**Product: coupling nut for M8 threaded rod**

**Who needs it and why**
- Electrical installers hang cable trays from ceilings on threaded rods. Rods are often too short, or must continue from a ceiling anchor stud.
- They need a part that joins two M8 rods end to end and carries the tray's steady pull.

**Must fit**
- Rods and studs: M8 x 1.25, right hand, tolerance 6g, strength class 4.8. The finished thread must pass a 6H gauge.
- The 13 mm spanner already in the installer's belt (ISO 272, 12.73 to 13.00 mm across flats).
- Standard M8 jam nuts against either end, used where there is vibration. Their bearing face is at least 11.6 mm across.

**Use on site**
- Starts by hand, overhead, on a sawn and deburred rod. Either end may go up.
- A joint can be undone with a spanner while both rods stay fixed.
- A steady pull must not unscrew it.

**Strength**
- Carries the rod's proof load, 11.3 kN, with no lasting stretch.
- The rod must break first, at 15.4 kN.
- Both hold even if the installer sets the joint 5 mm out.

**Mass**
- At most 30 g each, so that a bag of 100 carried up a ladder stays within 3 kg.

**Environment**
- Heated, dry rooms inside buildings; no red rust for 10 years. Outdoor use is excluded.

**Volume and cost**
- 500,000 a year.
- Factory cost of at most 0.10 euros each, finished and packed.
- Processes and suppliers are open.

# The design

**What the joint has to survive**

The rod sets the load. An M8 rod of class 4.8 has a stress area of 36.6 mm², is proved at 11.3 kN and breaks at 15.4 kN. The nut must outlast it.

The pull leaves one rod through its thread flanks, runs along the wall of the nut and enters the other rod through its flanks. There are two places to check: the thread of the less engaged rod, and the wall where the rod tips meet, which carries the whole pull.

The harder condition is the 5 mm setting error. One rod then has 5 mm less thread than planned, and the installer can't see the tips.

**One thread right through, or a stop in the middle**

A web left in the middle would stop each rod at the right depth and remove the setting error. But the nut could then never run past the end of a rod, so a joint between two fixed rods could not be undone. It would also need two blind threads, each tapped separately.

I choose one continuous right-hand thread. With the jam nuts backed off, the spanner runs the whole nut onto one rod and frees the other. The second rod stops against the tip of the first, and tightening them together takes out the play in the flanks.

The price is that nothing stops the first rod. The installer marks 16.5 mm, half the nut's length, on each rod. A sight hole at mid-length would show the tips, but it means a cross-drilling operation and a burr in the thread on every piece. At 0.10 euros I leave it out and let the length absorb the error.

**How long is long enough**

I want at least one rod diameter, 8 mm, of full thread on the worse rod. To that I add the 5 mm error, about 1 mm for the deburred rod tip and 0.9 mm for the countersink. That makes 14.9 mm per side, or about 30 mm in all.

- At 24 mm, three diameters, the worse rod would keep 12 − 6.9 = 5.1 mm of thread. That is less than the height of an ordinary M8 nut.
- At 40 mm the nut would weigh about 101 mm² × 40 mm × 7.85 g/cm³ = 32 g, over the limit.

I set 33 mm. The worse rod then keeps 16.5 − 6.9 = 9.6 mm, and the nut weighs 26 g.

Taking half the 8 mm cylinder as the sheared area of the nut's thread, 9.6 mm gives π × 8 × 9.6 / 2 = 121 mm². At 15.4 kN that is 128 MPa.

**A hexagon over the full length**

A round sleeve with two spanner flats would turn well enough, but the flats would have to face the installer, and they would need forming or cutting on a round body. A hexagon along the whole length takes the spanner anywhere and every 60 degrees. It also has no undercut along its axis, so a die can press it.

The brief allows 12.73 to 13.00 mm across flats. I form the hexagon at 12.85 mm. With 5 micrometres of zinc on each side it measures 12.86 mm, close to the middle of the band, which leaves room for scatter in the dies.

The wall from thread root to flat is (12.85 − 8) / 2 = 2.4 mm. The hexagon less the 8 mm bore leaves 92 mm². The wall therefore sees 11,300 / 92 = 123 MPa at proof load and 167 MPa when the rod breaks.

**Steel and strength**

Those stresses don't call for a hardened steel. C10C, a low-carbon cold-heading steel, should reach at least 140 HV from the forming alone. That corresponds to roughly 450 MPa in tension and 270 MPa in shear, an estimate to confirm by test. No heat treatment is needed for class 4.8 rods.

**Half a million at ten cents**

Turning from 13 mm hexagon bar is the obvious alternative. A 33 mm length of that bar weighs 38 g, so about 12 g of each piece would become chips. If a lathe costs 40 euros an hour and needs 20 seconds a piece, machine time alone is 0.22 euros. That rules it out.

I choose cold forming from wire. The volume carries the dies, and the only forming scrap is the small web punched from the hole. The process asks for these things:

- **Rounded long edges.** They have a 1 mm radius, so the die has no sharp corners to fill, and they are kinder to the hand. The width across corners is 14.5 mm.
- **A hole that punches can reach.** Punches of 6.8 mm sink it from both ends. Each goes at most 16.5 mm deep, or 2.4 punch diameters, within the 3 I allow.
- **Enough metal displaced.** The hole takes 36 of 143 mm², about 25% of the section, which suits extrusion.
- **An open bore.** After piercing, a long-shank tap runs right through in one pass, so the helix is unbroken.

Tumbling then breaks the burrs.

**Ends that find the rod and seat a jam nut**

Both ends are the same, so there is no wrong way up.

Each mouth has a countersink 10 mm across, 1 mm wider than the rod all round, to guide the tip overhead and protect the first turn. The included angle is 120 degrees, which reaches the 6.8 mm hole at a depth of 0.9 mm. At 90 degrees it would be 1.6 mm deep and take more thread from each rod.

Outside, a cone at 30 degrees to the end face takes the corners back by about 0.6 mm and leads the spanner on. It leaves a flat face 12.35 mm across, larger than the smallest jam nut's 11.6 mm bearing face. Blends of 0.4 mm soften the edges where the cone meets the sides.

**Zinc, and room for it in the thread**

Bare steel would rust in store, and stainless wire would strain the cost target. I choose 5 micrometres of zinc, passivated. In heated, dry rooms zinc loses about 0.1 micrometre a year, so the coat on the outside should last some 50 years.

Zinc on both flanks reduces the pitch diameter by four times the coat, here 0.020 mm. The tap is therefore cut to 6G, which starts 0.028 mm larger, and the plated thread still accepts the 6H go gauge. To keep the no-go gauge out, even where the coat is thin, the cut pitch diameter must also stay under the upper limit of 6H. The coat in the thread must stay at or below 7 micrometres.

**What keeps it from unscrewing**

The thread climbs 1.25 mm per turn on a pitch diameter of 7.19 mm, a lead angle of 3.2 degrees. The friction angle is about 8 degrees, so a steady pull can't turn it. Vibration can, and that is what the jam nuts are for.

**Bought parts and assembly**

The factory buys wire and plating supplies, and assembles nothing. On site:

1. Cut both rods square, deburr them and mark 16.5 mm on each.
2. Run a jam nut onto each rod if there is vibration.
3. Turn the coupling nut by hand to the mark on the upper rod.
4. Hold it with the spanner and screw in the lower rod until the tips meet.
5. Check both marks, tighten the jam nuts and hang the tray.

**Check against the brief**

- **Rod thread, 6H after plating:** to be tested by gauge; the tap leaves 0.028 mm for a 0.020 mm loss.
- **13 mm spanner:** met, 12.86 mm plated.
- **Jam nut seat:** met at both ends. With the smallest jam nut, the wide countersink narrows the contact to a ring from 10 to 11.6 mm, 0.8 mm wide.
- **Hand start, either end up:** the ends are identical; starting overhead is to be tested.
- **Undone between fixed rods:** met by the continuous thread, once the jam nuts are backed off.
- **No unscrewing under steady pull:** met, 3.2 against about 8 degrees.
- **Proof load, 11.3 kN:** to be tested; 123 MPa in the wall.
- **Rod breaks first, 5 mm off the middle:** to be tested; 128 MPa in the thread and 167 MPa in the wall.
- **Mass of at most 30 g:** met, 26 g.
- **No red rust for 10 years:** to be tested. Plating is thinner deep in the bore.
- **0.10 euros:** not costed. Cold forming, plain steel, a single tapping pass and no sight hole serve it, but wire, forming, tapping, plating and packing must be priced before release.

The main weak spot is the hidden depth. A rod run in much more than 5 mm too far robs the other of thread, and only the marks reveal it.

design.py (build123d, millimetres) builds the pieces and their assembly, and ends with product, the parts list, where each made piece names the folder of its shop programs. Its other words: order: each copy with the way it comes from, and how far; part_of: the larger machine; yearly: how many are made in a year; spec: the ratings, loads, sizes and flows of such a product; tools: tool points with their payload.

FILE: design.py
from math import radians, tan

from build123d import *


THREAD_D = 8  # ISO 261 M8, class 6H after plating, right hand: takes a threaded rod from each end
PITCH = 1.25
SPANNER = 13  # ISO 272: the plated flats measure 12.73 to 13.00
ACROSS_FLATS = SPANNER - 0.15  # room for the die's scatter and the zinc
LENGTH = 33
EDGE_R = 1  # the six long edges
FACE_D = ACROSS_FLATS - 0.5
CHAMFER_ANGLE = 30  # to the end face
BLEND_R = 0.4  # between chamfers and flats
SINK_D = 10
SINK_ANGLE = 120  # included

PROOF_LOAD = 11300  # newtons, as a class 4.8 M8 rod; a test load, not a working load


def make_coupling_nut():
    """Axis along z, origin in the middle."""
    with BuildPart() as nut:
        # Hexagon body
        with BuildSketch() as hexagon:
            RegularPolygon(ACROSS_FLATS / 2, 6, major_radius=False)
            fillet(hexagon.vertices(), EDGE_R)
        extrude(amount=LENGTH / 2, both=True)

        # Conical chamfers take off the corners at both ends
        run = ACROSS_FLATS / 4  # reaches past the corners
        with BuildSketch(Plane.XZ):
            with Locations((FACE_D / 2, LENGTH / 2)):
                Polygon((0, 0), (run, -run * tan(radians(CHAMFER_ANGLE))), (run, 0), align=None)
            mirror(about=Plane.XZ)
        revolve(axis=Axis.Z, mode=Mode.SUBTRACT)
        arches = nut.edges().filter_by(lambda edge: edge.geom_type not in (GeomType.LINE, GeomType.CIRCLE))
        fillet(arches, BLEND_R)

        # The thread runs right through, and the far mouth is countersunk like the near one
        with Locations(*nut.faces().filter_by(Plane.XY)):
            CounterSinkHole(THREAD_D / 2, SINK_D / 2, counter_sink_angle=SINK_ANGLE)
    return nut.part


if __name__ == "__main__":
    coupling_nut = make_coupling_nut()
    assembly = Compound(children=[
        Location((0, 0, ACROSS_FLATS / 2), (0, 90, 90)) * coupling_nut,  # Coupling nut-1
    ])

product = {
    "name": "M8 hex coupling nut",
    "yearly": 500000,
    "part_of": "threaded rod hanger of a cable tray",
    "pieces": {
        "Coupling nut": {
            "folder": "coupling_nut", "material": "cold-heading steel C10C", "finish": "zinc steel",
            "threads": [{"male": False, "d": THREAD_D, "pitch": PITCH,
                         "from": [0, 0, -LENGTH / 2], "to": [0, 0, LENGTH / 2]}],
        },
    },
    "order": [{"put": ["Coupling nut-1"]}],
    "spec": {
        "size": [LENGTH, None, ACROSS_FLATS],
        "grams": 26,  # with the ridges of the thread
        "mates": [["Coupling nut-1", f"M{THREAD_D}", [end * LENGTH / 2, 0, ACROSS_FLATS / 2], [end, 0, 0]]
                  for end in (1, -1)],
        # It has no catch and cannot be pulled off: a spanner on its flats screws it along the rod
        "swap": {"pull": [1, 0, 0], "grip": "Coupling nut-1", "release": "unscrew", "live": False, "tools": True},
        # In use it hangs between two rods, which pull opposite ways on the two halves of the thread
        "loads": [{"on": "Coupling nut-1", "newtons": PROOF_LOAD, "way": [1, 0, 0],
                   "at": [LENGTH / 4, 0, ACROSS_FLATS / 2]}],
    },
}
